Subject: Doner robot for our shops

Hello,

We run a chain of kebab shops and repair our own machines. Good cutters are hard to find, so we want a free-standing doner robot that roasts an upright cone on its own electric grill, slices it and drops the meat on a serving tray. We would take 150 a year. It is a premium product: downtime costs us more than the purchase.

Everyday cones are up to 340 mm across and 650 mm high. These must be sliced to the foot, down to a 120 mm core. Tall cones reach 850 mm, and festival cones reach 550 mm across and 160 kg. We want those sliced too. Slices should be adjustable from 1 to 4 mm, and a full-height cut should take no more than 2.5 seconds.

The machine stands with its back to a wall, in a space 2.6 m wide and 1.7 m deep under a 2.8 m ceiling. It may weigh 400 kg without meat. There is 230 V for the robot, at most 900 W, and a 400 V three-phase supply with 16 A fuses for the grill.

Staff rake and serve from the front all day. We can keep 2 m of floor clear in front and at both ends while it cuts. Stopping distances must follow ISO 13855.

Fat must run into a standard GN 1/2 pan, 150 mm deep (325 x 265 mm rim). Cutting parts that touch meat go in the dishwasher every night; the rest is wiped, never hosed. Our mechanics have ordinary hand tools and want wearing parts from normal dealers.

Your workshop is a stainless fabricator with machining. At this volume there is no budget for moulds or press tools, and only a few fitters.

Regards,
Head of Operations

## Design

**What the meat asks for**

Three loads matter: a 160 kg cone standing on a turning spit, a blade pressed sideways into meat, and an arm that must stop when somebody walks up. I allow 3 kg, about 30 N, of side load at the blade. The rest of the design is about reach and fat.

The spit stands still in plan and the grill moves. Sliding the spit would mean guiding 160 kg through dripping fat. Sliding the grill 200 mm on two shafts in the hood, above the meat, follows the shrinking cone with a much lighter load.

**Bringing a round blade to a shrinking cone**

The knife needs a vertical stroke and a feed. A straight level slide would keep the contact at the blade's middle, but it puts a second set of rails on the lift, in greasy air. I choose an arm that swings about an upright shaft in two ball bearings under a lip seal.

The price is that the contact wanders. The shaft is 753 mm from the spit, the knife's axis passes 626 mm from the shaft, and the edge lies 279 mm to its side. At a cone radius of 190 mm the contact is √(753² − 469²) = 589 mm out, 37 mm off the blade's middle. At 50 mm radius it is 51 mm off on the other side. Both lie within the 70 mm blade radius. At 275 mm radius it is about 115 mm off, so the largest cone meets the blade's side first. That miss stays open below.

The blade is 140 mm, hardened 420 stainless, flat toward the meat and bevelled behind. It leans 5 degrees, lower edge in, so only the edge touches. A guide plate runs 5.2 mm behind the blade's face and limits the slice. A laser sensor on the carriage reads the cone on the way up, and the feed sets the thickness from that.

**Lifting and holding**

The lift works over 800 mm. A belt would be cheaper, but a broken belt drops the arm on somebody's hands. I use a 16 x 20 ball screw, two size 15 profile rails and four runner blocks. The servo gives 2.4 N m x 2π / 0.02 m x 0.9 = 680 N. I estimate the lifted mass at 50 kg, or 490 N. Rotor, coupling and screw add the inertia of about 30 kg more, so the remaining 190 N accelerates it at 190 / 80 = 2.4 m/s², and it reaches 615 mm/s in 0.26 s. On the way down it slows over the last 100 mm, and a full cut takes about 1.6 s. A 20 mm lead back-drives, so the motor has a 4.5 N m brake, worth 1,410 N at the nut.

Rails on a welded column are only as straight as the weld. The core is therefore a 150 x 50 x 5 mm tube, and both rail seats are milled in one clamping after welding. The ball nut and top plate float until they are tightened.

**Two turning axes, one drive**

Feed and spit share a bearing cartridge, shaft, 3:1 toothed belt, 100:1 gearbox and 50 W motor with brake, so the mechanics stock one set. Each gives 0.16 x 100 x 3 x 0.8 = 38 N m. At the knife, 38 / 0.626 = 61 N, twice the side load. On the largest cone, 30 N at 0.275 m needs 8 N m at the spit. The drives are limited to 55 N m, which pulls 960 N in the belt; the gearbox's output bearings take 1,500 N, and the belt's preload has still to be set within that. The limit also puts 55 / 3 = 18.3 N m on a gearbox rated at 18, for the moment of a stop. Its maker must allow that peak, or the limit drops to 54 N m and the stop is timed again. Either needs an endurance test.

The knife's 100 W motor drives through a 2:3 belt: 0.32 x 1.5 x 0.95 = 0.46 N m at 2,000 rpm.

The cone's 1,600 N goes through the seat's M6 cross bolt. In double shear that is 1,600 / (2 x 20.1) = 40 MPa, and the sleeve's two 2 mm walls bear at 67 MPa. Below, each of two 40 x 40 x 3 mm bearers takes 800 N; even at the middle of its 820 mm span that would be about 40 MPa through a bolt hole.

**Heat and fat**

Six 1,600 W radiants make 9.6 kW. Two on each phase draw 3,200 / 230 = 13.9 A, under the 16 A fuse. A 40 mm ceramic fibre board shields the back sheet and handle; how hot these get has to be worked out and measured.

A loose pan under the cone falls 2.5 degrees to the tray. A second one, 101 mm wide, lies beside it on the grill's side; it is kept low, so it falls only 1 degree and leaves more to wipe. The tray falls to five drain holes, and a spout leads the fat into the GN pan, which hangs in a drawer with 300 mm of travel.

**An open front**

A glass door would be opened at every serving. A safety laser scanner under the table leaves the front free. Its beam lies 97 mm above the floor and passes 23 mm under the cabinet's skirts. Scanner, relay, off-delay and brake take about 0.48 s, so the distance is 1,600 x 0.48 + (1,200 − 0.4 x 97) + 65 = 1,994 mm, set to 2,000 beyond everything the arm sweeps. For raking, a selector removes the torque from lift, feed and knife while the spit turns and the grill heats.

**Making 150 a year**

Furniture, shells and hood are 304 sheet, cut by laser and folded, on sawn and welded tube. Except at the arm's rounded nose, brake bends have an inside radius of one sheet thickness, and skew corners get relief. Moving plates and housings are machined 6061 aluminium, to spare the lift. Three covers are sintered from PA12 powder, which needs no mould. Bearings, belts, rails, motors and drives are catalogue items.

All four drives sit in the column in filtered air, away from grill and fat. The arm's harness climbs a tube at the rear, divides in a box under the top beam, and hangs to carriage and arm in two loops.

Stand, column, grill and hood go up first, then the carriage; the arm is built on the bench. For service, with the control box off and the rear panels unscrewed, the column's right shell comes off sideways and opens the rails and ball nut. The screw's top bearing is pressed on after the bridge, so changing the nut needs a bench and a press.

**Check against the brief**

The model that follows lacks what the list below still calls for. All of that, and the buyer's answers, hold up its release.

- Everyday cones: met by calculation. With the seat at its upper hole, cones up to 710 mm high are reached to the foot, from 380 mm across down to 100. The seat then stands 400 mm above the deck, and the edge runs 400 − 338 = 62 mm past it. On the thinnest cores the round edge cuts one side of a strip up to 53 mm above its lowest point; with the hole 40 mm lower, that side would stay uncut over its last 20 to 30 mm. A clean foot is to be tested, and so is whether a full cone sags over the 90 mm seat, as the 250 mm disc stays off there.
- Tall cones: missed in part. Up to 963 mm fits, but the edge stops 338 mm above the deck, so about the lowest 200 mm is trimmed by hand. Bar, grill, hood, rear frame, column and lift must grow by 850 − 710 = 140 mm, the grill with its six radiants spaced wider, as a seventh would overload a phase. The longer screw must also be thicker, or it whips at 615 / 20 x 60 = 1,845 rpm.
- Festival cones: 160 kg is carried, but clean slicing at 550 mm is missed, for the reason above. Will the buyer carve these by hand down to 380 mm, or must the feed become a straight slide?
- Slices of 1 to 4 mm: to be tested; the guide plate allows 5.2.
- Cut in 2.5 s: met by calculation at 1.6 s; to be tested in meat. At the same speed the taller lift takes 1.6 + 140 / 615 = 1.8 s.
- Space: met. It is 2,323 mm wide over the grill's stay and 1,510 deep; the open drawer adds 300 in front, over the floor kept clear. The arm's hub rises to 2,523 mm, and with the taller lift to 2,523 + 140 = 2,663 mm.
- Mass: 304 kg estimated against 400; to be weighed.
- Power: met by calculation. The supplies can deliver 800 + 96 = 896 W, which at about 90 % efficiency would draw 996 W. The controller therefore holds the four drives together to 900 x 0.85 − 96 = 669 W, which allows for poorer supplies. Lifting at full speed takes 490 x 0.615 / 0.9 = 335 W of that at the motor's shaft, and the cut itself runs downward. Draw from the mains at full load is to be measured against 900 W. The grill's supply is met.
- Clear floor: missed in part. The distance isn't shown yet: its 1,994 mm of 2,000 rests on an estimated 0.48 s. The field reaches 1,790 mm before the cabinet and less beyond both ends. Stopping time must be measured on each machine; a longer one widens the field, for which 2,000 − 1,790 = 210 mm is left in front. The stand's legs and the cabinet's feet leave narrow shadows in the field, which a second scanner must cover. The knife has no mechanical brake, so a drive that fails during a stop lets it coast, and the standing blade is still sharp below its hoop. The motor needs a power-off brake, on a shorter off-delay of its own to keep to the 0.48 s, and the open edge a sprung cover that the cone pushes back; both are to be tested. Brake and second scanner need a larger safety relay, whose inputs and outputs are all taken.
- Serving tray: missed in part. The strips mostly land on the loose pan under the cone, and staff rake them forward to the tray. A shallow perforated serving tray must lie on that pan; its room under the head has to be worked out.
- Fat pan: met. The largest cone drips up to 550 / 2 = 275 mm from the spit's axis. The loose pan reaches 284 mm to the rear and 285 to the right, but only 180 on the grill's side, where the grill slides in. For cones over 360 mm across the second pan carries on there to 282 mm; the 1 mm seam between the two is wiped. It must come out before the grill slides in, or its fat lies under the heat. If it is forgotten, the grill passes only 2 mm above it when cold, and 100 K of warming lengthens the 1,193 mm box by as much. A catch that blocks the grill while this pan is in must be added.
- Cleaning: met for the cutting parts. Guard ring, guide plate and hoop come off together by two thumb screws, after the blade's one screw. The tray is welded in and is wiped in place.
- Repairs: wearing parts are standard except the blade and guide pads, which are made to drawing, and the ball screw, whose ends are machined to order. Hand tools suffice except for pressed bearings. Those must come in exchange units; may the buyer get these and the three special parts from us? How long wearing parts last at a shop's daily number of cuts is still to be worked out.
- Price: not costed. Nor are the hours that 150 machines a year ask of a few fitters; both must be worked out.

design.py (build123d, millimetres) builds the pieces and their assembly, and ends with product, the parts list, where each made piece names the folder of its shop programs. Its other words: bodies: what moves as one, the first standing still; joins: how the copies of a body hold; joints: a tree, each at 0 in the pose drawn; stops: copies that meet at the end of a range; couples: gears, screws, belts and cables; cables: drawn only; order: each copy with the way it comes from, and how far; show: about six seconds of the product at work; carries: the load of its use; yearly: how many are made in a year; spec: the ratings, loads, sizes and flows of such a product; drives: what moves each axis; tools: tool points with their payload. Part 1 of 7:

FILE: design.py
"""Doner slicing robot with four driven axes: lift, feed (the arm's swing), knife and spit."""

import math
from functools import cache

from build123d import *


# Sizes count from the column's front right corner on the deck, unless a section names another origin.
DECK_HEIGHT = 860  # above the floor
DECK = Pos(0, 0, DECK_HEIGHT)
UP, DOWN, LEFT, RIGHT, FRONT, REAR = (0, 0, 1), (0, 0, -1), (-1, 0, 0), (1, 0, 0), (0, -1, 0), (0, 1, 0)

# Stock sheet and plate
FINE, THIN, SKIN, STOUT, GAUGE = 0.61, 1.21, 1.52, 1.9, 3.04
PLATE_5, PLATE_8, PLATE_10, PLATE_13, PLATE_16, PLATE_19, PLATE_38 = 4.76, 7.94, 9.53, 12.7, 15.88, 19.05, 38.1

# Axes
LIFT_STROKE, OVERTRAVEL = (-130, 670), 5  # from each end of the working stroke to its buffer
LIFT_RANGE = (LIFT_STROKE[0] - OVERTRAVEL, LIFT_STROKE[1] + OVERTRAVEL)
FEED_RANGE = (-55, 0)  # from 30 off the spit's axis to park
GRILL_TRAVEL = 200
SCREW_AT, SCREW_LEAD = (-77, 20), 20
FEED_AT = (-410, 190)  # the arm's upright shaft; from here the blade spans a strip 3 thick on cones 100 to 380 across
SPIT_AT = (-1150, 50)
KNIFE_AT = (-468, -436, 536)

# Stand and table
TABLE_X, TABLE_Y, APRON = (-1655, 205), (-184, 742), 68
TABLE_WINDOW = ((-1600, 20), (-110, 640))  # under the deck
DECK_X, DECK_Y, DECK_STEP = (-1650, 88), (-130, 652), PLATE_8
LEG, LEG_WALL, LEG_INSET, FOOT_HEIGHT = 50, 2, 3, 30
FRAME_TOP = -DECK_STEP - SKIN
LEG_X = (TABLE_X[0] + LEG_INSET + LEG / 2, TABLE_X[1] - LEG_INSET - LEG / 2)
LEG_Y = (TABLE_Y[0] + LEG_INSET + LEG / 2, TABLE_Y[1] - LEG_INSET - LEG / 2)
LEG_LENGTH = DECK_HEIGHT - FOOT_HEIGHT + FRAME_TOP
LONG_SPAN, END_SPAN = LEG_X[1] - LEG_X[0] - LEG, LEG_Y[1] - LEG_Y[0] - LEG
BRACE, BRACE_WALL, BRACE_Z = 40, 1.5, (-125, -690)
BEARER, BEARER_WALL = 40, 3
GRILL_BEARER, SPIT_BEARERS, POST_BEARER, COLUMN_BEARERS = -1575, (-1230, -1070), -450, (-180, -14)
GRILL_BOLT_Y, COLUMN_BOLT_Y, SILL_BOLT_Y, SPIT_BOLT_Y = (-50, 200), (60, 200, 380), 558, (-50, 250)
PAD = (30, 50)
COLUMN_CABLE_AT, CABLE_HOLE = (-97, 290), 60
DECK_CABLES = {"lift": (15, -14, 8), "encoder": (20, 0, 6), "spit": (-7, -18, 8), "harness": (0, 18, 10), "grill": (-15, 2, 11), "scanner": (3, 0, 6)}  # from that hole's middle, and diameter
DECK_GLAND_AT, CLIP_BEARERS, CLIP_DROP = (-1520, COLUMN_BOLT_Y[2]), (POST_BEARER, *SPIT_BEARERS), 12  # the grill's cable
DRIP_BAR = ((-1085, -205), 450, 20, 15)

# Safety scanner; it hangs behind the stand's lower front brace, and looks out under the cabinet and to both sides
SCANNER_AT, SCANNER_W, SCANNER_HOLES, SCANNER_THREAD = (POST_BEARER, -85), 100, 76, 9
SCANNER_BODY, SCANNER_H, SCANNER_WINDOW, SCANNER_PLUG = 34, 80, (76, 88), (15, 25)  # its beam lies 50 under its base
SCANNER_LAP, SCANNER_RIM, SCANNER_CLIP_Y = 30, 5, COLUMN_BOLT_Y[:2]

# Cabinet and tray
CABINET_RIGHT, CABINET_LEFT, CABINET_REAR_LEFT, CABINET_FRONT = -225, -1790, -1600, -750
CABINET_REAR, CABINET_FLOOR, CABINET_FLANGE = TABLE_Y[0] + LEG_INSET, -710, 42  # the scanner's beam passes under the floor and its skirts
RIM_WIDTH, RIM_DROP, RIM_INNER = 55, 66, 42
PANEL_FRONT, PANEL_DEPTH, PANEL_SEAMS, GRIP_GAP = -768, 42, (-1690, -620), 26
TRAY_REAR, BORDER_REAR, TRAY_TOP, TRAY_LOW = -165, DECK_Y[0] - 2, -2.5, -36
CREASE_REAR, CREASE_FRONT = (-1533, -287), (-1284, -614)
CABINET_FEET, CABINET_FOOT_H = [(-1700, -690), (-290, -690)], 175
FOOT_PLATE, FOOT_PLATE_Z = (160, 150), CABINET_FLOOR - THIN - GAUGE  # under the floor's front corners
PAN_X, PAN_Y, PAN_LIP, PAN_FALL, PAN_COLLAR, PAN_BEVEL = (-1330, -865), (-23, 462), 10, 2.5, (85, 2, 16), (90, 45)  # y from the deck's front edge
SIDE_PAN_X, SIDE_PAN_Y, SIDE_PAN_LIP, SIDE_PAN_FALL = (-1432, -1331), (-23, 389), 6, 1  # stays below the sliding grill
DRAIN_X, DRAIN_D, SPOUT_X, SPOUT_Z, SPOUT_FALL = range(-690, -629, 15), 8, (-705, -550), -43, 4
GREASE_LENGTH, GREASE_DEPTH, RUNNER_LEG, DRAWER_POST, DRAWER_POST_Y = 520, 60, 22, 20, (-700, -280)
DRAWER_TRAVEL, DRAWER_STOP_Y, DRAWER_PLAY = 300, -650, 0.65
GN_RIM, GN_BODY, GN_DEPTH, GN_FRONT = (325, 265), (300, 240), 150, -722  # EN 631 pan GN 1/2-150, 9.5 litres

# Column
COLUMN_W, COLUMN_D, COLUMN_H = 197, 420, 1150
SLOT_W, SLOT_DEPTH, REAR_FLANGE, CAP_LIP = 68, 40, 25, 16
SLOT_X = (SCREW_AT[0] - SLOT_W / 2, SCREW_AT[0] + SLOT_W / 2)
CORE_X, CORE_W, CORE_D, CORE_WALL, CORE_FRONT, SEAT_DEPTH = -97, 150, 50, 5, 89.5, 0.5
CORE_REAR, RAIL_BASE = CORE_FRONT + CORE_D, CORE_FRONT + SEAT_DEPTH
TOP_PLATE_Z = COLUMN_H - SKIN - PLATE_13
CORE_TOP = TOP_PLATE_Z - PLATE_10
RAIL_X, RAIL_W, RAIL_Z, RAIL_PITCH, RAIL_HOLES = (CORE_X - 50, CORE_X + 50), 15, (115, 1125), 60, 17  # size 15 profile rail
BLOCK_Z, BLOCK_HEIGHT, BLOCK_HOLES, BLOCK_THREAD = (305, 403), 28, 26, 5  # size 15 runner block
BUFFER_D, BUFFER_H = 22, 19  # stops the carriage from full speed
SLIDER_Z, SLIDER_THICK = (274, TOP_PLATE_Z - BUFFER_H - LIFT_RANGE[1]), 12  # faced from plate
SLIDER_REAR = RAIL_BASE - BLOCK_HEIGHT
SLIDER_FRONT = SLIDER_REAR - SLIDER_THICK
BUFFER_AT = (CORE_X, SLIDER_REAR - 6)
STOP_TOP = SLIDER_Z[0] + LIFT_RANGE[0] - BUFFER_H
BRIDGE_W, BRIDGE_Z, NUT_D, NUT_PCD, NUT_FLOAT = 60, (318, 441), 28, 38, 0.5  # 1620 ball nut
BRIDGE_BOLT_X, BRIDGE_BOLT_Z, TONGUE, TONGUE_PLAY, GROOVE_DEPTH = 42, (330, 380, 430), (112, 16, 3), 0.04, 3.3
BELL_BOTTOM, BELL_SEAT, BELL_PILOT, BELL_PCD, SERVO_PCD, SERVO_PILOT = -100, -20.5, 25, 52, 90, 70  # 80 mm servo flange
TOP_BEARING_Z, TOP_BORE, TOP_LEAD_IN = 1138, 26, 0.5  # 6000 bearing
HOME_Z, DRIVE_X, DRIVE_Z, BOARD_Z, SUPPLY_Z, DIN_Z = 200, -120, (770, 910, 1050), 640, 450, (130, 260)
DRIVE_SIZE, DRIVE_EARS, BOARD_SIZE, BOARD_HOLES, BOARD_LIFT = (72, 100, 30), 112, (120, 90), (108, 78), 10
BOARD_THICK, TERMINAL_PITCH, KNIFE_DRIVE_AT = 1.6, 24, (310, DRIVE_Z[2])  # the knife's drive is on the left shell
FAN_Z, OUTLET_Z, INLET_Z, INLET_X = 330, 1010, 45, (-125, -70)
ISOLATOR_Z, ISOLATOR_SIZE, ISOLATOR_HOLES, ZONE_Z, ZONE_X, GRILL_TERMINAL_X = 125, (84, 64, 62), 48, 213, -77, -145  # on the inlet plate
RESISTOR_Z, RESISTOR_SIZE, RESISTOR_HOLES = 760, (70, 200, 60), 170
CONTROL_X, RELAY_X, GRILL_BREAKER_X = -142, -102, -62  # on the upper DIN rail

# Carriage
CARRIAGE_X, CARRIAGE_Z, CARRIAGE_REAR = (-217, -48), (314, 854), -6
CARRIAGE_FRONT = CARRIAGE_REAR - PLATE_19
END_BLOCK_W, END_BLOCK_H, RIB_W, RIB_D, RIB_WALL, RIB_Z, EDGE_BAR = 100, 41, 45, 38, 3, (348, 854), 15
TRIM_FRONT = CARRIAGE_FRONT - PLATE_38
ROD_AT, ROD_D, ROD_SOCKET = (-152, CARRIAGE_FRONT - PLATE_38 / 2), 18, 10
WIPER_X, WIPER_Z, WIPER_SCREW_Z = -14, (324, 846), (341, 829)
SHELF_TOP, SHELF_Y, SIDE_PLATE_KNEE, GUSSET_BOTTOM, GUSSET_LEFT, FEED_MOTOR_ANGLE = 850, (68, 290), 520, 680, -345, 20
LASER_AT, LASER_SIZE = (SPIT_AT[1], 440), (36, 50, 36)  # on the side plate, 900 and more from the grill; the beam passes under the knife to the spit's axis

# Bearing cartridge and belt drive, shared by feed and spit; from the top of their plate
CART_D, CART_H, CART_FLANGE, CART_FLANGE_H, CART_PILOT, CART_PCD, COVER_PCD, COVER_H = 72, 72, 100, 12, 60, 86, 62, 10
CART_BEARINGS, CART_BORE, CART_BEARING_W = (4, 53), 52, 15  # 6205
SHAFT_D, SHAFT_COLLAR, SHAFT_SEAT, HUB_LENGTH = 25, 32, 88, 42
BELT_Z, BELT_W, PULLEY_W, BELT_CENTRES, BELT_TEETH, BELT_PITCH = -30, 25, 30, 124, (72, 24), 5  # HTD 5M, 500 long
GEAR_RATIO, GEAR_LENGTH, GEAR_PCD, GEAR_PILOT = 100, 75, 52, 40  # 60 mm planetary gearbox
AXIS_BRAKE = (-85, -55)  # from the motor's flange
KEY_W, KEY_H, KEY_SUNK = 8, 7, 4  # DIN 6885 A
KEYWAY_TOP = SHAFT_D / 2 + KEY_H - KEY_SUNK + 0.3
SWING = Pos(*FEED_AT, SHELF_TOP)
FEED = SWING * Rot(0, 0, FEED_MOTOR_ANGLE)
SPIT_PLATE_TOP = FRAME_TOP - BEARER - DECK_STEP  # under four tapped pads
DECK_SEAL = 80
SPIT = Pos(*SPIT_AT, SPIT_PLATE_TOP) * Rot(0, 0, 90)

# Arm; x across, y along it from its lower end, z from its underside
ARM_W, ARM_D, ARM_L, ARM_NOSE, ARM_SLOPE = 118, 120, 766, 45, 51
ARM = Pos(-284, -429, 296) * Rot(ARM_SLOPE, 0, 0)
COVER_THICK, COVER_CHAMFER, COVER_CORNER = PLATE_19, 5, 20
ARM_BLOCK, ARM_BLOCK_Y, ARM_RIB_Y, ARM_BOLTS = 50, (90, 735), 430, (28, 66)
SKIRT_Y, SKIRT_DEPTH = (45, 275), 15
ARM_MID = (ARM_D + STOUT) / 2
ARM_LEFT = ARM.position.X - ARM_W / 2
HARNESS_IN, HARNESS_OUT = (640, 45), (25, 150)
SWING_HUB, HUB_SCREW_Y = (-75, 35), (-62, -20, 22)  # from the feed axis

# Head; x toward the rear, y up, z along the knife's axis toward the arm, from the head plate's left face
HEAD = Pos(*KNIFE_AT) * Plane.YZ.location
HEAD_W, HEAD_Y, HEAD_R, HEAD_WALL, CASE_FLOOR = 130, (-376, 128), (55, 45), 12, 7
BACK_Z, BACK_Y, BACK_CORNER, BACK_FLOOR, FRAME_Y = 50.8, (-180, 120), 30, 10, -186
SENSOR_COVER_H, SENSOR_COVER_R = 65, 45
NECK_D, NECK_BORE, NECK_PILOT, HEAD_DOWEL = 96, 44, 52, 3
MOTOR_COVER = (48, (-30, 82), 93)
TERMINALS_Y, TERMINALS_SIZE, TERMINALS_EARS, PROBE_AT = -280, (72, 24, 20), 84, (20, -225)  # in the lower housing
CONDUIT_D, CONDUIT_BORE = 17, 13.4

# Knife; as the head, but leaning about the quill's seat, lower edge in: 1.8 degrees of clearance on a cone that overhangs by 3.2
KNIFE_TILT, QUILL_SEAT, SEAT_D, SEAT_FLOOR, SEAT_FLOOR_Y = 5, (-14, -34), 86, 14, -75
TILT = Pos(0, *QUILL_SEAT) * Rot(KNIFE_TILT, 0, 0) * Pos(0, 0, PLATE_38)
KNIFE = HEAD * TILT
KNIFE_MOTOR_Y, KNIFE_BELT_Z, KNIFE_TEETH, KNIFE_PITCH, KNIFE_MOTOR_HOLES = 55, -10, (30, 20), 3, 47.1  # HTD 3M
MOUNT_SIZE, MOUNT_SLOTS, KNIFE_MOTOR_PILOT, BELT_WINDOW = (88, 60), 72, 25, (9, 94, 38)
QUILL_D, QUILL_END, QUILL_PCD, QUILL_PILOT, QUILL_BORE, KNIFE_BEARINGS = 60, -148, 72, 50, 42, (-148, -47)  # 6004
NOSE_D, NOSE_END, NOSE_PCD = 70, -194, 51
RING_D, RING_Z, RING_RECESS, RING_PCD, RING_INNER_PCD = 150, (-210, -179), 105, 130, 88
RING_BOSS, RING_BORE, RING_FRONT = 112, 50, (-216, -213.5)  # follows the blade's back
CHUTE_FLOOR, CHUTE_Y, CHUTE_R, RELIEF_X = -196, -38, 10.5, 45
THUMB_ANGLES, THUMB_HEAD, THUMB_COLLAR, THUMB_THREAD, NOSE_SUNK = (-25, 25), (20, 8), 40, 14, 7  # behind the quill
BLADE_D, BLADE_Z, BLADE_BEVEL, BLADE_SEAT = 140, -220, 20, -210
GRINDING_STOCK = 0.15
BLADE_BORE, BLADE_KEY, BLADE_KEYWAY_TOP = 16, 5, 10.3  # DIN 6885 A
BLADE_HUB, BLADE_PCD = 48, 28
GUIDE_PADS = [(-87, -103), (26, 104)]
SLICE_GAUGE = (74, 86)  # radii
RIM_ROD, RIM_GAP, RIM_LEG, RIM_ARC = 5, 1.5, 9, (35, 170)

# Spit and cone
SPIT_BAR, SPIT_DISC, SPIT_HUB, SPIT_PINS, SPIT_SOCKETS, SPIT_SKIRT, SPIT_LEAD_IN = 15, 250, 64, 46, 12, 36, 5
SPIT_FOOT_TOP, DISC_SLEEVE, DISC_RISE, SPIT_SEAT = 112, (20, 2, 22), 260, 90
SPIT_HUB_TOP = SPIT_PLATE_TOP + SHAFT_SEAT + HUB_LENGTH + 10
DISC_Z, SPIT_TOP, HOLDER_Z, HOLDER_D, HOLDER_LENGTH = 140, 1118, 1135, 20, 300
CONE_TOP, CONE_R, CONE_ROUND = 1108, (133, 182), (25, 65)

# Grill and hood
GRILL_FACE, GRILL_POST, GRILL_POST_Y, GRILL_DEPTH = -1545, (60, 40), (-108, 306), 90
HEATER_BOX_Y, HEATER_BOX_Z, WINDOW_Z, WINDOW_W, HEATERS = (-84, 282), (15, 1208), (75, 1131), 288, 6
GRILL_Y, BAND_SCREWS = sum(HEATER_BOX_Y) / 2, ((332, (52, 1182)), (120, (52, 1194)))  # each pair's span, and its heights
HOOD_Z, HOOD_LIP, HOOD_BOX = 1212, 38, 104
HOOD_BAY = [(-1122, -222), (-1190, -11), (-1122, 38)]  # the right side is set back round the knife's path instead of running straight, so that the guide plate rises beside it
HOOD_PLAN = [(-1650, -45), (-1545, -152), *HOOD_BAY, (-1122, 190), (-1290, 326), (-1650, 326)]
HOOD_PILLARS = [(-1600, -65), (-1175, -160), (-1230, 230), (-1600, 260)]
SLIDE_Y, SLIDE_D, SLIDE_UNIT, SLIDE_END = (-20, 165), 12, (70, 42, 28), -1335
HOOD_ARM_ENDS, HOLDER_ARM_Y, HOLDER_ARM_END = (-1175, SLIDE_END + BRACE), 96, -1126  # the hood's frame
SLIDE_X, SLIDE_Z = GRILL_FACE - GRILL_DEPTH / 2, HEATER_BOX_Z[1] + 19
GRILL_BAR_Y, GRILL_BAR_W, GRILL_BAR_Z, BAR_PLATE = 62, 22, (48, 1152), (30, 42)
BAR_GROWTH, SLOT_SLEEVE = 6, (5.3, 8, 9)  # the bar grows 3 more than the frame at 150 K above it
STAY_Y, STAY_Z, STAY_W, STAY_SLOT, STAY_FOOT = 284, 520, 32, 12, 40  # behind the grill
GRILL_KNOB_X, TAB_GLAND_AT = -1685, (-1700, 460)
LINING, LINING_FIXED, STUD_SLOT, STUD_COLLAR = 40, 2, (26, 18), 36  # the cover is fixed at the third radiant

# Rear frame
REAR_Y, REAR_POST_X, CANOPY_FRONT, CANOPY_TOP, CANOPY_LIP, CANOPY_RIGHT = 600, (-1085, -450), 326, 1255, 35, -420
REAR_SILL = PLATE_10
WING_AT, WING_ANGLE, WING_LENGTH, WING_RETURN = -1275, 71, 275, 145
SPLASH_Z, GUSSET_W, GUSSET_TOP, REAR_RAIL_Z = (80, 282), 190, 418, (30, 1120)
RISER_AT, RISER_D, RISER_WALL, RISER_TOP = (-1140, 590), 25, 1.5, 1175
HANGER_X, JUNCTION, JUNCTION_Z = -772, 54, 1130
JUNCTION_EAR = (15, 32)
JUNCTION_PORT, JUNCTION_WALL, JUNCTION_ROOF = 22, 7, 18

# Control box
BOX_W, BOX_Y, BOX_Z, BOX_FLANGE = 414, (80, 135), (225, 792), 30
SCREEN_AT, BEZEL, DISPLAY = (207, 626), (329, 230), (252, 162)
GRIP_AT, GRIP_SIZE = (324, 378), (96, 196)
BUTTON_Z, STOP_X, START_X, KEY_X, BUTTON_HOLE = 314, 76, 188, 235, 22.3  # IEC 60947 panel holes
BOX_CABLE_X, BOX_CABLE_Y, BOX_CABLE_Z = 110, 250, 440
BOX_TERMINALS_AT, BOX_TERMINALS = (202, 440), (82, 60, 44)

BEARING_GRIP, PIN_GRIP = 0.01, 0.03  # k6 seats for turning inner rings; dowels in holes reamed under
PITCH = {3: 0.5, 4: 0.7, 5: 0.8, 6: 1, 8: 1.25, 10: 1.5, 12: 1.75, 16: 1.5, 20: 1.5}
CLEARANCE = {3: 3.4, 4: 4.5, 5: 5.5, 6: 6.6, 8: 9, 10: 11}
CLINCH = {4: (5.4, 7.9, 2), 5: (6.4, 8.7, 2), 6: (8.7, 11, 4)}  # shank, body, height
CUT, SHARP = Mode.SUBTRACT, "sharp"


# ---------------------------------------------------------------- features

def around(middle, width):
    return middle - width / 2, middle + width / 2


def ring_of(pcd, angles, z=0, at=(0, 0)):
    return [(at[0] + pcd / 2 * math.cos(math.radians(a)), at[1] + pcd / 2 * math.sin(math.radians(a)), z) for a in angles]


def corners(w, h, at=(0, 0)):
    return [(x, y) for x in around(at[0], w) for y in around(at[1], h)]


def facing(point, way):
    """A plane at the point whose z looks the given way."""
    return Plane(origin=point, z_dir=way)


def pointing(way, frame):
    return [round(v, 6) + 0 for v in Plane(frame * facing((0, 0, 0), way).location).z_dir]


def along_x(x):
    """Sketch plane (y, z) at x."""
    return Plane.YZ.offset(x)


def along_y(y):
    """Sketch plane (x, z) at y; it looks to the front."""
    return Plane.XZ.offset(-y)


def level(z):
    return Plane.XY.offset(z)


def outline(points):
    """A polygon; a point's third number rounds that corner."""
    with BuildSketch() as sketch:
        Polygon(*[p[:2] for p in points], align=None)
        for x, y, radius in (p for p in points if len(p) > 2 and p[2]):
            fillet(sketch.vertices().sort_by_distance((x, y, 0))[0], radius)
    return sketch.sketch


def both_sides(side):
    return side + [(-x, y) for x, y in side[::-1]]


def oblong(x, y, radius=0):
    return [(x[0], y[0], radius), (x[1], y[0], radius), (x[1], y[1], radius), (x[0], y[1], radius)]


def pad(plane, points, amount, mode=Mode.ADD):
    extrude(plane * outline(points), amount, dir=plane.z_dir, mode=mode)


def block(x, y, z, mode=Mode.ADD):
    with Locations((x[0], y[0], z[0])):
        Box(x[1] - x[0], y[1] - y[0], z[1] - z[0], align=Align.MIN, mode=mode)


def boss(plane, d, length, mode=Mode.ADD):
    """A cylinder from the plane along its z; a negative length goes behind it."""
    with Locations(plane):
        Cylinder(d / 2, abs(length), align=(Align.CENTER, Align.CENTER, Align.MIN if length > 0 else Align.MAX), mode=mode)


def hexagon(plane, across, length, mode=Mode.ADD):
    pad(plane, [p[:2] for p in ring_of(across / math.cos(math.pi / 6), range(0, 360, 60))], length, mode)


def holes(planes, d, depth, point=False):
    """Holes that go in behind each plane; point: blind, ending in the drill's cone."""
    with Locations(*planes):
        Cylinder(d / 2, depth, align=(Align.CENTER, Align.CENTER, Align.MAX), mode=CUT)
        if point:
            with Locations((0, 0, -depth)):
                Cone(0, d / 2, 0.3 * d, align=(Align.CENTER, Align.CENTER, Align.MAX), mode=CUT)


def tapped(planes, m, depth):
    """Blind threads, drilled three pitches deeper."""
    holes(planes, round(m - PITCH[m] + 0.01, 1), depth + 3 * PITCH[m], point=True)
    holes(planes, m, depth)


def turned(profile, edge=0.5, plane=Plane.XY, mode=Mode.ADD):
    """Revolves (diameter, z) points about the plane's z, with a lead-in chamfer on each square outside corner that isn't marked SHARP."""
    points = [Vector(d / 2, z) for d, z, *_ in profile]
    sense = sum(a.cross(b).Z for a, b in zip(points, points[1:] + points[:1]))
    broken = []
    for a, b, c, given in zip(points[-1:] + points, points, points[1:] + points[:1], profile):
        u, v = b - a, c - b
        square = abs(u.dot(v)) < 1e-6 and u.cross(v).Z * sense > 0 and SHARP not in given
        if edge and square and b.X > 0 and min(u.length, v.length) > 2.5 * edge:
            broken += [b - u.normalized() * edge, b + v.normalized() * edge]
        else:
            broken.append(b)
    section = Plane(plane.origin, x_dir=plane.x_dir, z_dir=-plane.y_dir)
    revolve(section * outline([(p.X, p.Y) for p in broken]), Axis(plane.origin, plane.z_dir), mode=mode)


def sleeve(bore, d, z0, z1):
    return [(bore, z0), (d, z0), (d, z1), (bore, z1)]


def box_tube(w, h, wall, length):
    """Hollow section along z, from 0."""
    pad(Plane.XY, oblong(around(0, w), around(0, h), 1.5 * wall), length)
    pad(Plane.XY, oblong(around(0, w - 2 * wall), around(0, h - 2 * wall), 0.5 * wall), length, CUT)


def shifted(points, gaps, closed=True):
    """The corners of a line of points when each side moves to its left by its gap."""
    p = [Vector(*q[:2]) for q in points]
    sides = [(a, (b - a).normalized(), gap) for a, b, gap in zip(p, p[1:] + p[:closed], gaps)]
    sides = [(a + Vector(-u.Y, u.X) * gap, u) for a, u, gap in sides]
    pairs = zip(sides[-1:] + sides, sides) if closed else zip(sides, sides[1:])
    met = [a + u * ((b - a).cross(v).Z / u.cross(v).Z) for (a, u), (b, v) in pairs]
    if not closed:
        met = [sides[0][0], *met, sides[-1][0] + sides[-1][1] * (p[-1] - p[-2]).length]
    return [(q.X, q.Y) for q in met]


def bent(points, t):
    """Section of a sheet that lies left of a line of points; bends have the inside radius t, or the outside radius given as a third number."""
    near, far = [points[0][:2]], shifted(points, [t] * len(points), closed=False)
    for k, (a, b, c) in enumerate(zip(points, points[1:], points[2:]), 1):
        to_left = (b[0] - a[0]) * (c[1] - b[1]) > (b[1] - a[1]) * (c[0] - b[0])
        outer = b[2] if len(b) > 2 else 2 * t
        near.append((*b[:2], outer if to_left else outer - t))
        far[k] = (*far[k], outer - t if to_left else outer)
    return [*near, points[-1][:2], *far[::-1]]


def fold(plane, a, b, angle, t):
    """Bends the sheet that lies on the plane, left of its edge a to b, up by the angle. Gives the flange's plane: x from b to a, y away from the bend."""
    a, b = (plane.from_local_coords((*p[:2], 0)) for p in (a, b))
    way, up = (b - a).normalized(), plane.z_dir
    axis = Axis(a + up * 2 * t, -way) if angle > 0 else Axis(a - up * t, way)
    revolve(Face(Wire.make_polygon([a, b, b + up * t, a + up * t])), axis, abs(angle))
    origin = axis.position + (b - axis.position).rotate(Axis((0, 0, 0), axis.direction), abs(angle))
    return Plane(origin, x_dir=-way, z_dir=up.rotate(Axis((0, 0, 0), axis.direction), abs(angle)))


def pan(plane, points, depths, t):
    """A sheet on the plane with a square flange of each depth on the sides of its outline (anticlockwise); 0 leaves a side plain, a negative depth folds down."""
    base = shifted(points, [2 * t if d else 0 for d in depths])
    pad(plane, base, t)
    count = len(base)

    def corner(k):
        """The relief that a skew corner's bends need, and how far its flanges run on past their bends to close it."""
        turn = (Vector(*base[k]) - Vector(*base[k - 1])).get_angle(Vector(*base[(k + 1) % count]) - Vector(*base[k]))
        relief = round(3 * t + max(0, depths[k] * math.tan(math.radians(turn - 90)))) * (abs(turn - 90) > 5)
        return (relief, relief + min(t * math.tan(math.radians(turn) / 2), t) - 0.15) if depths[k - 1] > 0 and depths[k] > 0 else (0, 0)

    for k, depth in enumerate(depths):
        if depth:
            a, b = Vector(*base[k]), Vector(*base[(k + 1) % count])
            (start, before), (end, after), way = corner(k), corner((k + 1) % count), (b - a).normalized()
            flange = fold(plane, tuple(a + way * start), tuple(b - way * end), math.copysign(90, depth), t)
            pad(flange, oblong((-after, (b - a).length - start - end + before), (0, depth - 2 * t if depth > 0 else -depth - t)), t)


def hull(r0, r1, distance):
    """Two circles on the x axis and their common tangents."""
    turn = math.degrees(math.acos((r0 - r1) / distance))
    (a, b), (c, d) = ring_of(2 * r0, (turn, -turn)), ring_of(2 * r1, (turn, -turn), at=(distance, 0))
    with BuildSketch() as sketch:
        with BuildLine():
            ThreePointArc(a, (-r0, 0), b)
            Line(b, d)
            ThreePointArc(d, (distance + r1, 0), c)
            Line(c, a)
        make_face()
    return sketch.sketch


def lower_half(radius):
    """The half of a disc that lies toward -y."""
    with BuildSketch() as sketch:
        with BuildLine():
            ThreePointArc((-radius, 0), (0, -radius), (radius, 0))
            Line((radius, 0), (-radius, 0))
        make_face()
    return sketch.sketch


def slot(plane, length, width, depth, mode=CUT):
    """A round-ended slot along the plane's x, behind the plane."""
    with BuildSketch() as sketch:
        SlotOverall(length, width)
    extrude(plane * sketch.sketch, depth, dir=-plane.z_dir, mode=mode)


# ---------------------------------------------------------------- standard parts

CAP, BUTTON, SUNK, GRUB = "ISO4762", "ISO7380", "ISO10642", "ISO4026"
HEADS = {CAP: {3: (5.5, 3), 4: (7, 4), 5: (8.5, 5), 6: (10, 6), 8: (13, 8)},
         BUTTON: {3: (5.7, 1.65), 4: (7.6, 2.2), 5: (9.5, 2.75), 6: (10.5, 3.3), 8: (14, 4.4)}}


@cache
def make_screw(kind, m, length):
    with BuildPart() as screw:
        shank = [(m, -length + 0.1 * m), (0.8 * m, -length), (0, -length)]
        if kind == CAP:
            d, top = HEADS[kind][m]
            turned([(0, top), (0.9 * d, top), (d, 0.9 * top), (d, 0), (m, 0), *shank], 0)
        elif kind == BUTTON:
            d, top = HEADS[kind][m]
            turned([(0, top), (0.8 * m, top), (0.72 * d, 0.72 * top), (0.9 * d, 0.4 * top), (d, 0.15 * top), (d, 0), (m, 0), *shank], 0)
        else:
            top = 0
            turned([(0, 0), (2.24 * m, 0), (m, -0.62 * m), *shank] if kind == SUNK else [(0, 0), (m, 0), *shank], 0)
        hexagon(level(top), {CAP: 0.8, GRUB: 0.5}.get(kind, 0.6) * m, -(0.55 if kind == CAP else 0.35) * m, CUT)
    return screw.part


# Set screws, and the screws in the arm, the head and the drives, go in with food-grade thread locker; the blade's screw and the guard's thumb screws go in dry
class Screws:
    """A set of like screws. points: where their heads bear, in the frame of their pieces; way: where the heads look."""

    sets = []

    def __init__(self, name, kind, m, length, way, points, frame=Location()):
        self.name, self.kind, self.m, self.length, self.frame = name, kind, m, length, frame
        self.planes = [facing(p, way) for p in points]
        self.way = pointing(way, frame)
        first = 1 + sum(len(s.planes) for s in Screws.sets if s.name == name)
        self.copies = [f"{name}-{first + k}" for k in range(len(points))]
        Screws.sets.append(self)

    def below(self, depth):
        return [plane.offset(-depth) for plane in self.planes]

    def clear(self, depth, start=0):
        holes(self.below(start), CLEARANCE[self.m], depth)
        if self.kind == SUNK and not start:
            with Locations(*self.planes):
                Cone(self.m / 2, 1.12 * self.m, 0.62 * self.m, align=(Align.CENTER, Align.CENTER, Align.MAX), mode=CUT)

    def tap(self, grip):
        tapped(self.below(grip), self.m, math.ceil(self.length - grip + 1.5 * PITCH[self.m]))

    def tap_through(self, grip, depth):
        holes(self.below(grip), self.m, depth)

    def clinch(self, grip, t):
        holes(self.below(grip), CLINCH[self.m][0], t)

    def placed(self):
        return [DECK * self.frame * plane.location * make_screw(self.kind, self.m, self.length) for plane in self.planes]

    def nuts(self, grip):
        return [DECK * self.frame * plane.location * Rot(180, 0, 0) * make_clinch_nut(self.m) for plane in self.below(grip)]

    def step(self, recess=0):
        return {"put": self.copies, "from": self.way, "travel": self.length + recess + 2}


@cache
def make_clinch_nut(m):
    shank, d, height = CLINCH[m]
    with BuildPart() as nut:
        turned([(m, -0.9), (shank, -0.9), (shank, 0), (d, 0), (d, height), (m, height)], 0)
    return nut.part


@cache
def make_nut(m, across, height):
    with BuildPart() as nut:
        hexagon(Plane.XY, across, height)
        holes([level(height)], m, height)
    return nut.part


@cache
def make_ring(bore, d, height, edge=0):
    """A washer, bush, collar or one ring of a bearing."""
    with BuildPart() as ring:
        turned(sleeve(bore, d, 0, height), edge)
    return ring.part


def make_inner_ring(bore, d, width):
    return make_ring(bore, bore + 0.32 * (d - bore), width, 0.4)


def make_outer_ring(bore, d, width):
    return make_ring(bore + 0.32 * (d - bore) + 0.2, d, width, 0.4)


@cache
def make_lip_seal(bore, d, width):
    with BuildPart() as seal:
        turned([(bore, 0), (d, 0), (d, width), (bore + 4, width), (bore, width - 3)], 0)
    return seal.part


@cache
def make_dowel(d, length):
    with BuildPart() as pin:
        turned([(0, 0), (d, 0), (d, length), (0, length)], 0.1 * d)
    return pin.part


def key_plane(shaft_d, z, lift=0):
    """On the +x side of a shaft along z, with x along the shaft."""
    return Plane((shaft_d / 2 + lift, 0, z), x_dir=UP, z_dir=RIGHT)


@cache
def make_key(width, height, length):
    with BuildPart() as key:
        slot(Plane.XY, length, width, height, Mode.ADD)
    return key.part


def pulley_d(teeth, pitch):
    """Over the teeth of an HTD pulley."""
    return teeth * pitch / math.pi - {5: 1.14, 3: 0.76}[pitch]


def pulley(teeth, pitch, width, flanged):
    d = pulley_d(teeth, pitch)
    boss(level(-width / 2), d, width)
    holes([facing(p, UP) for p in ring_of(d - 0.25 * pitch, [(k + 0.5) * 360 / teeth for k in range(teeth)], width / 2)], 0.6 * pitch, width)
    for z, way in ((-width / 2, 1), (width / 2, -1)) if flanged else ():
        boss(level(z), d + pitch, way * 0.3 * pitch)


@cache
def make_belt(teeth, pitch, centres, width):
    radii = [pulley_d(n, pitch) / 2 for n in teeth]
    with BuildPart() as belt:
        extrude(hull(*(r + 0.3 * pitch for r in radii), centres), width / 2, both=True)
        extrude(hull(*radii, centres), width / 2, both=True, mode=CUT)
    return belt.part


@cache
def make_cable_bush(bore, d, length):
    """Its neck points to -z."""
    with BuildPart() as bush:
        turned([(bore, -length), (d, -length), (d, 0), (d + 3, 0), (d + 3, 1.5), (bore, 1.5)], 0)
    return bush.part


def make_deck_grommet():
    """Split, so that it closes round cables that have their plugs on."""
    with BuildPart() as grommet:
        add(make_cable_bush(0, CABLE_HOLE, 5))
        for x, y, d in DECK_CABLES.values():
            holes([facing((x, y, 2), UP)], d + 0.5, 8)
    return grommet.part


@cache
def make_gland():
    """M20 x 1.5 cable gland; its thread points to -z."""
    with BuildPart() as gland:
        turned([(13, -9), (20, -9), (20, 0), (22, 0), (22, 20), (17, 26), (13, 26)], 0)
        for z, height in ((0, 4), (8, 10)):
            hexagon(level(z), 24, height)
        holes([level(26)], 13, 35)
    return gland.part


def make_harness_gland():
    """M16 x 1.5 cable gland, closed on a 10 mm cable; its thread points to -z."""
    with BuildPart() as gland:
        turned([(10.2, -8), (16, -8), (16, 0), (18, 0), (18, 18), (14, 22), (10.2, 22)], 0)
        for z, height in ((0, 4), (8, 9)):
            hexagon(level(z), 20, height)
        holes([level(22)], 10.2, 30)
    return gland.part


@cache
def make_fitting():
    """Straight conduit fitting, M16 x 1.5; the conduit's socket begins 10 above the shoulder."""
    with BuildPart() as fitting:
        turned([(16, -9), (16, 0), (21, 0), (21, 24), (0, 24), (0, -9)], 0)
        hexagon(Plane.XY, 22, 6)
        holes([level(24)], CONDUIT_D, 14)
        holes([level(10)], 11, 19)
    return fitting.part


@cache
def make_elbow(height, d, reach):
    """Conduit elbow, M16 x 1.5; its socket looks along +x at the height, and is 14 deep."""
    radius = 0.6 * d
    with BuildPart() as elbow:
        with BuildLine(Plane.XZ) as path:
            FilletPolyline((0, 0), (0, height), (reach, height), radius=radius)
        sweep(Face(Wire.make_circle(d / 2)), path.wire())
        boss(Plane.XY, 16, -9)
        boss(facing((reach, 0, height), LEFT), d + 3, 8)
        sweep(Face(Wire.make_circle(5.5)), path.wire(), mode=CUT)
        holes([Plane.XY], 11, 9)
        holes([facing((reach, 0, height), RIGHT)], CONDUIT_D, 14)
    return elbow.part


# ---------------------------------------------------------------- stand, table and deck

BEARERS = (GRILL_BEARER, *SPIT_BEARERS, POST_BEARER, *COLUMN_BEARERS)
BEARER_HOLES = sorted({*GRILL_BOLT_Y, *COLUMN_BOLT_Y, SILL_BOLT_Y, *SPIT_BOLT_Y})
BRACE_INSET = (LEG - BRACE) / 2
FOOT_BOLTS = Screws("Column bolt", CAP, 8, 20, UP, [(x, y, PLATE_10) for x in COLUMN_BEARERS for y in COLUMN_BOLT_Y])
SILL_BOLTS = Screws("Sill bolt", BUTTON, 8, 16, UP, [(GRILL_BEARER, y, PLATE_5) for y in GRILL_BOLT_Y])
REAR_BOLTS = Screws("Rear sill bolt", BUTTON, 8, 20, UP, [(x, SILL_BOLT_Y, REAR_SILL) for x in (SPIT_BEARERS[1], POST_BEARER)])
SPIT_BOLTS = Screws("Spit plate bolt", CAP, 8, 25, DOWN, [(x, y, SPIT_PLATE_TOP - PLATE_13) for x in SPIT_BEARERS for y in SPIT_BOLT_Y])
PAD_PLACES = [*((p.origin.X, p.origin.Y, FRAME_TOP) for p in FOOT_BOLTS.planes + SILL_BOLTS.planes + REAR_BOLTS.planes), (GRILL_BEARER, SILL_BOLT_Y, FRAME_TOP),
              *((x, y, FRAME_TOP) for x in (SPIT_BEARERS[1], POST_BEARER) for y in GRILL_BOLT_Y), *((p.origin.X, p.origin.Y, SPIT_PLATE_TOP) for p in SPIT_BOLTS.planes)]
CABINET_BOLT_X = (CABINET_REAR_LEFT + 22, CABINET_RIGHT - 22)
CABINET_BOLTS = Screws("Cabinet bolt", CAP, 6, 10, REAR, [(x, CABINET_REAR + BRACE_WALL, z) for x in CABINET_BOLT_X for z in BRACE_Z])
SCANNER_TOP = BRACE_Z[1] - BRACE / 2 - GAUGE
SCANNER_PLUG_AT = (SCANNER_AT[0], SCANNER_AT[1] + SCANNER_W / 2 + SCANNER_PLUG[1], SCANNER_TOP - SCANNER_BODY / 2)
SCANNER_SCREWS = Screws("Scanner screw", BUTTON, 5, 10, UP, [(*p, SCANNER_TOP + GAUGE) for p in corners(SCANNER_HOLES, SCANNER_HOLES, SCANNER_AT)])


def make_leg():
    with BuildPart() as leg:
        box_tube(LEG, LEG, LEG_WALL, LEG_LENGTH)
    return leg.part


def make_long_rail():
    with BuildPart() as rail:
        box_tube(LEG, LEG, LEG_WALL, LONG_SPAN)
    return rail.part


def make_end_rail():
    with BuildPart() as rail:
        box_tube(LEG, LEG, LEG_WALL, END_SPAN)
    return rail.part


def make_long_brace():
    with BuildPart() as brace:
        box_tube(BRACE, BRACE, BRACE_WALL, LONG_SPAN)
        seats = [facing((0, BRACE / 2, x - LEG_X[0] - LEG / 2), REAR) for x in CABINET_BOLT_X]
        holes(seats, CLEARANCE[6], BRACE)
        holes(seats, 12, BRACE_WALL)  # lets the bolt's head through
    return brace.part


def make_end_brace():
    with BuildPart() as brace:
        box_tube(BRACE, BRACE, BRACE_WALL, END_SPAN)
    return brace.part


def make_bearer():
    with BuildPart() as bearer:
        box_tube(BEARER, BEARER, BEARER_WALL, END_SPAN)
        holes([facing((0, BEARER / 2, y - LEG_Y[0] - LEG / 2), REAR) for y in BEARER_HOLES], CLEARANCE[8], BEARER)
    return bearer.part


def make_deck_pad():
    with BuildPart() as plate:
        pad(Plane.XY, oblong(around(0, PAD[0]), around(0, PAD[1]), 3), DECK_STEP)
        holes([level(DECK_STEP)], 8, DECK_STEP)
    return plate.part

def make_leg_foot():
    """Levelling foot with an insert for 50 x 2 tube."""
    with BuildPart() as foot:
        turned([(0, -FOOT_HEIGHT), (60, -FOOT_HEIGHT), (60, 6 - FOOT_HEIGHT), (24, -14), (24, -4), (0, -4)], 0)
        pad(level(-4), oblong(around(0, LEG), around(0, LEG), 3), 4)
        pad(Plane.XY, oblong(around(0, LEG - 2 * LEG_WALL), around(0, LEG - 2 * LEG_WALL), 2), 35)
    return foot.part


def hanging(z):
    """Sketch plane at z for a sheet whose flanges hang down; its points are (x, -y)."""
    return Plane((0, 0, z), x_dir=RIGHT, z_dir=DOWN)


def from_below(points):
    return [(x, -y) for x, y, *_ in points[::-1]]


def make_table_top():
    with BuildPart() as top:
        pan(hanging(-DECK_STEP), from_below(oblong(TABLE_X, TABLE_Y)), [APRON] * 4, SKIN)
        pad(level(FRAME_TOP), oblong(*TABLE_WINDOW, 10), SKIN, CUT)
    return top.part


def make_deck():
    with BuildPart() as deck:
        pan(hanging(0), from_below(oblong(DECK_X, DECK_Y)), [DECK_STEP] * 4, SKIN)
        FOOT_BOLTS.clear(SKIN, PLATE_10)
        SILL_BOLTS.clear(SKIN, PLATE_5)
        REAR_BOLTS.clear(SKIN, REAR_SILL)
        BELL_SCREWS.clear(SKIN, PLATE_10)
        for at, d in ((SPIT_AT, DECK_SEAL), (SCREW_AT, 31), (COLUMN_CABLE_AT, CABLE_HOLE), (RISER_AT, RISER_D - 2 * RISER_WALL), (DECK_GLAND_AT, 20.5)):
            holes([facing((*at, 0), UP)], d, SKIN)
    return deck.part


def make_cable_clip(cable_d):
    """Snaps into a bearer's 9 mm hole from below; the cable runs along x."""
    d = CLEARANCE[8]
    with BuildPart() as clip:
        turned([(0, -4), (16, -4), (16, 0), (d - 0.2, 0), (d - 0.2, BEARER_WALL), (d + 1, BEARER_WALL), (d - 2, BEARER_WALL + 4), (0, BEARER_WALL + 4)], 0)
        block(around(0, 12), around(0, 2.4), (0.5, BEARER_WALL + 4), CUT)
        boss(facing((-5, 0, -CLIP_DROP), RIGHT), 17, 10)
        holes([facing((5, 0, -CLIP_DROP), RIGHT)], cable_d + 0.2, 10)
    return clip.part


def make_scanner_plate():
    """Welded under the brace; it carries the safety scanner and keeps drips off its window."""
    x, y = (around(middle, SCANNER_W + 2 * SCANNER_RIM) for middle in SCANNER_AT)
    with BuildPart() as plate:
        pad(level(SCANNER_TOP), oblong(x, (CABINET_REAR + BRACE - SCANNER_LAP, y[1]), 5), GAUGE)
        SCANNER_SCREWS.clear(GAUGE)
    return plate.part


def make_safety_scanner():
    """Hangs head down; its keyed M12 plug and its blind sector face the wall behind the table."""
    neck, crown = SCANNER_WINDOW
    with BuildPart() as scanner:
        pad(level(SCANNER_TOP - SCANNER_BODY), oblong(*(around(middle, SCANNER_W) for middle in SCANNER_AT), 10), SCANNER_BODY)
        turned([(0, SCANNER_BODY), (neck, SCANNER_BODY), (crown, SCANNER_H - 6), (crown, SCANNER_H), (0, SCANNER_H)], 1, facing((*SCANNER_AT, SCANNER_TOP), DOWN))
        boss(facing(SCANNER_PLUG_AT, FRONT), *SCANNER_PLUG)
        holes(SCANNER_SCREWS.below(GAUGE), SCANNER_SCREWS.m, SCANNER_THREAD)
    return scanner.part


def make_drip_bar():
    (x0, x1), _, w, h = DRIP_BAR
    with BuildPart() as bar:
        box_tube(h, w, BRACE_WALL, x1 - x0)
    return bar.part


DRIP_PAN = Pos(0, DECK_Y[0] + 2 * SKIN, 0) * Rot(PAN_FALL, 0, 0)
PAN_HOLE_AT = (SPIT_AT[0], SPIT_AT[1] - DRIP_PAN.position.Y)


def make_drip_pan():
    """Takes the strips and the fat under the cone, and falls to an open edge over the tray; it lifts off over the hub for washing. One corner is cut off beside the shield wing."""
    foot = (PAN_Y[1] - THIN) * math.tan(math.radians(PAN_FALL))
    (left, right), (front, rear), (across, back) = PAN_X, PAN_Y, PAN_BEVEL
    with BuildPart() as drip:
        pan(Plane.XY, [(left, front), (right, front), (right, rear), (left + across, rear), (left, rear - back)], [0, PAN_LIP, -foot, 0, PAN_LIP], THIN)
        holes([facing((*PAN_HOLE_AT, THIN), UP)], PAN_COLLAR[0] - 2 * PAN_COLLAR[1], THIN)
    return drip.part


SIDE_PAN = Pos(0, DRIP_PAN.position.Y, 0) * Rot(SIDE_PAN_FALL, 0, 0)


def make_side_pan():
    """Takes the fat of thick cones on the grill's side; it comes out before the grill slides in."""
    foot = (SIDE_PAN_Y[1] - THIN) * math.tan(math.radians(SIDE_PAN_FALL))
    with BuildPart() as side:
        pan(Plane.XY, oblong(SIDE_PAN_X, SIDE_PAN_Y), [0, SIDE_PAN_LIP, -foot, SIDE_PAN_LIP], THIN)
    return side.part


def make_pan_collar():
    d, wall, height = PAN_COLLAR
    with BuildPart() as collar:
        turned(sleeve(d - 2 * wall, d, 0, height), 0)
    return collar.part


# ---------------------------------------------------------------- cabinet and tray

RIM_BACK = CABINET_FRONT + RIM_WIDTH
CABINET_INSIDE = (CABINET_LEFT + THIN, CABINET_RIGHT - THIN)
LEFT_SIDE = [(CABINET_REAR_LEFT + CABINET_FLANGE, CABINET_REAR), (CABINET_REAR_LEFT, CABINET_REAR), (CABINET_LEFT, RIM_BACK + 4), (CABINET_LEFT, CABINET_FRONT)]
RIGHT_SIDE = [(CABINET_RIGHT, CABINET_FRONT), (CABINET_RIGHT, CABINET_REAR), (CABINET_RIGHT - CABINET_FLANGE, CABINET_REAR)]
LEFT_INSIDE = shifted(LEFT_SIDE, [THIN + 0.1] * 3, closed=False)
SIDE_BOTTOM, APRON_BOTTOM = CABINET_FLOOR - 30, -DECK_STEP - APRON - 4
DRAWER_GAP, DRAWER_TOP = 2, -RIM_DROP - GRIP_GAP
RUNNER_X, RUNNER_Y = (PANEL_SEAMS[1], CABINET_INSIDE[1]), (PANEL_FRONT + PANEL_DEPTH, PANEL_FRONT + GREASE_LENGTH + 10)
GREASE_BOTTOM, RUNNER_H = DRAWER_TOP - 8 - GREASE_DEPTH, GREASE_DEPTH + 1.5 + 2 * GAUGE
RUNNER_Z, GN_AT = GREASE_BOTTOM - GAUGE, (sum(RUNNER_X) / 2, GN_FRONT + GN_RIM[1] / 2)
DRAWER_STOP = Screws("Slot screw", BUTTON, 5, 16, RIGHT, [(RUNNER_X[0] + GAUGE + SLOT_SLEEVE[2], DRAWER_STOP_Y, RUNNER_Z + RUNNER_H / 2)])
SPOUT = Pos(SPOUT_X[0], RIM_BACK - 2 * THIN, SPOUT_Z) * Rot(0, SPOUT_FALL, 0)


def make_cabinet_right():
    with BuildPart() as side:
        pad(level(SIDE_BOTTOM), bent(RIGHT_SIDE, THIN), -SIDE_BOTTOM)
        block(around(CABINET_RIGHT, 200), (TABLE_Y[0] - 1, 0), (APRON_BOTTOM, 0), CUT)
        CABINET_BOLTS.clinch(BRACE_WALL, THIN)
    return side.part


def make_cabinet_left():
    rake = Vector(*LEFT_SIDE[1]) - Vector(*LEFT_SIDE[2])
    with BuildPart() as side:
        pad(level(SIDE_BOTTOM), bent(LEFT_SIDE, THIN), -SIDE_BOTTOM)
        pad(Plane((*LEFT_SIDE[1], APRON_BOTTOM), x_dir=rake, z_dir=UP), oblong((-6, 100), (-100, 10)), -APRON_BOTTOM, CUT)
        CABINET_BOLTS.clinch(BRACE_WALL, THIN)
    return side.part


def make_cabinet_rim():
    with BuildPart() as rim:
        pad(along_x(CABINET_INSIDE[0]), bent([(RIM_BACK, -RIM_INNER), (RIM_BACK, 0), (CABINET_FRONT, 0), (CABINET_FRONT, -RIM_DROP)], THIN), CABINET_INSIDE[1] - CABINET_INSIDE[0])
    return rim.part


def make_cabinet_floor():
    front, rear = CABINET_FRONT + 2, CABINET_REAR - 6
    rake = (LEFT_INSIDE[1][0] - LEFT_INSIDE[2][0]) / (LEFT_INSIDE[1][1] - LEFT_INSIDE[2][1])
    plan = [(LEFT_INSIDE[2][0], front), (CABINET_INSIDE[1], front), (CABINET_INSIDE[1], rear), (LEFT_INSIDE[2][0] + rake * (rear - LEFT_INSIDE[2][1]) + 1.2, rear), LEFT_INSIDE[2]]
    with BuildPart() as floor:
        pan(hanging(CABINET_FLOOR), from_below(plan), [0, 28, 0, 28, 0], THIN)
        holes([facing((*at, CABINET_FLOOR), UP) for at in CABINET_FEET], CLEARANCE[10], THIN)
    return floor.part


def foot_plate(side, foot):
    """Stitched under the floor and to the cabinet's side, up to the floor's front bend; it takes the foot's load off the sheet."""
    (width, depth), front, wall = FOOT_PLATE, CABINET_FRONT + 2 + 2 * THIN, LEFT_INSIDE[2][0] if side < 0 else CABINET_INSIDE[1]
    inner, rear = wall - side * width, front + depth
    rake = (LEFT_INSIDE[1][0] - wall) / (LEFT_INSIDE[1][1] - LEFT_INSIDE[2][1])
    along_wall = [(wall + rake * (rear - LEFT_INSIDE[2][1]), rear, 2), LEFT_INSIDE[2]] if side < 0 else [(wall, rear, 2)]
    pad(level(FOOT_PLATE_Z), [(wall, front, 2), (inner, front, 2), (inner, rear, 20), *along_wall][::-side], GAUGE)
    holes([facing((*foot, FOOT_PLATE_Z), DOWN)], CLEARANCE[10], GAUGE)


def make_left_foot_plate():
    with BuildPart() as plate:
        foot_plate(-1, CABINET_FEET[0])
    return plate.part


def make_right_foot_plate():
    with BuildPart() as plate:
        foot_plate(1, CABINET_FEET[1])
    return plate.part


def front_panel(x0, x1, top, bottom=CABINET_FLOOR):
    with BuildPart() as panel:
        pan(Plane((0, PANEL_FRONT, 0), x_dir=UP, z_dir=REAR), oblong((bottom, top), (x0, x1)), [PANEL_DEPTH] * 4, THIN)
    return panel.part


def make_left_panel():
    return front_panel(CABINET_INSIDE[0], PANEL_SEAMS[0], -RIM_DROP)


def make_middle_panel():
    return front_panel(PANEL_SEAMS[0] + 2, PANEL_SEAMS[1], -RIM_DROP)


def make_right_panel():
    """The front of the grease drawer, pulled by the gap above it."""
    return front_panel(RUNNER_X[0] + DRAWER_GAP, RUNNER_X[1] - DRAWER_GAP, DRAWER_TOP, CABINET_FLOOR + DRAWER_GAP)


def make_grease_box():
    """The grease pan hangs in its floor. The slot in its side stops it when the pan is clear of the cabinet, with 180 still in the runners."""
    inset, front, d = GAUGE + DRAWER_PLAY, PANEL_FRONT + THIN, SLOT_SLEEVE[1]
    with BuildPart() as box:
        pan(level(GREASE_BOTTOM), oblong((RUNNER_X[0] + inset, RUNNER_X[1] - inset), (front, front + GREASE_LENGTH)), [GREASE_DEPTH] * 4, THIN)
        pad(level(GREASE_BOTTOM), oblong(*(around(at, size + 2) for at, size in zip(GN_AT, GN_BODY)), 25), THIN, CUT)
        track = (DRAWER_STOP_Y - d, DRAWER_STOP_Y + DRAWER_TRAVEL + d / 2)
        pad(along_x(RUNNER_X[0] + inset), oblong(track, around(RUNNER_Z + RUNNER_H / 2, d + 4), 3), THIN, CUT)
    return box.part


def make_grease_pan():
    """Lifts out by its rim, and stands on its own floor; from the rim's underside."""
    def body(inset, floor):
        return [level(z) * outline(oblong(*(around(0, size - 2 * (inset + taper)) for size in GN_BODY), 25 - inset)) for z, taper in ((floor, 8), (0, 0))]

    wall = 0.8
    with BuildPart() as dish:
        loft(body(0, 2 - GN_DEPTH))
        loft(body(wall, 2 - GN_DEPTH + wall), mode=CUT)
        pad(Plane.XY, oblong(*(around(0, size) for size in GN_RIM), 20), 2)
        pad(Plane.XY, oblong(*(around(0, size - 2 * wall) for size in GN_BODY), 25 - wall), 2, CUT)
    return dish.part


def make_drawer_runner():
    length = RUNNER_Y[1] - RUNNER_Y[0]
    with BuildPart() as runner:
        pad(along_y(length / 2), bent([(RUNNER_LEG, RUNNER_H), (0, RUNNER_H), (0, 0), (RUNNER_LEG, 0)], GAUGE), length)
        holes([facing((0, DRAWER_STOP_Y - sum(RUNNER_Y) / 2, RUNNER_H / 2), LEFT)], CLINCH[5][0], GAUGE)
    return runner.part


def make_drawer_post():
    with BuildPart() as post:
        box_tube(DRAWER_POST, DRAWER_POST, BRACE_WALL, RUNNER_Z + RUNNER_H - CABINET_FLOOR)
    return post.part


def make_drain_spout():
    """Leads the fat from the tray's drain holes into the drawer."""
    with BuildPart() as spout:
        pad(along_x(0), bent([(0, 20), (0, -12), (38, -12), (38, 2)], THIN), SPOUT_X[1] - SPOUT_X[0])
    return spout.part
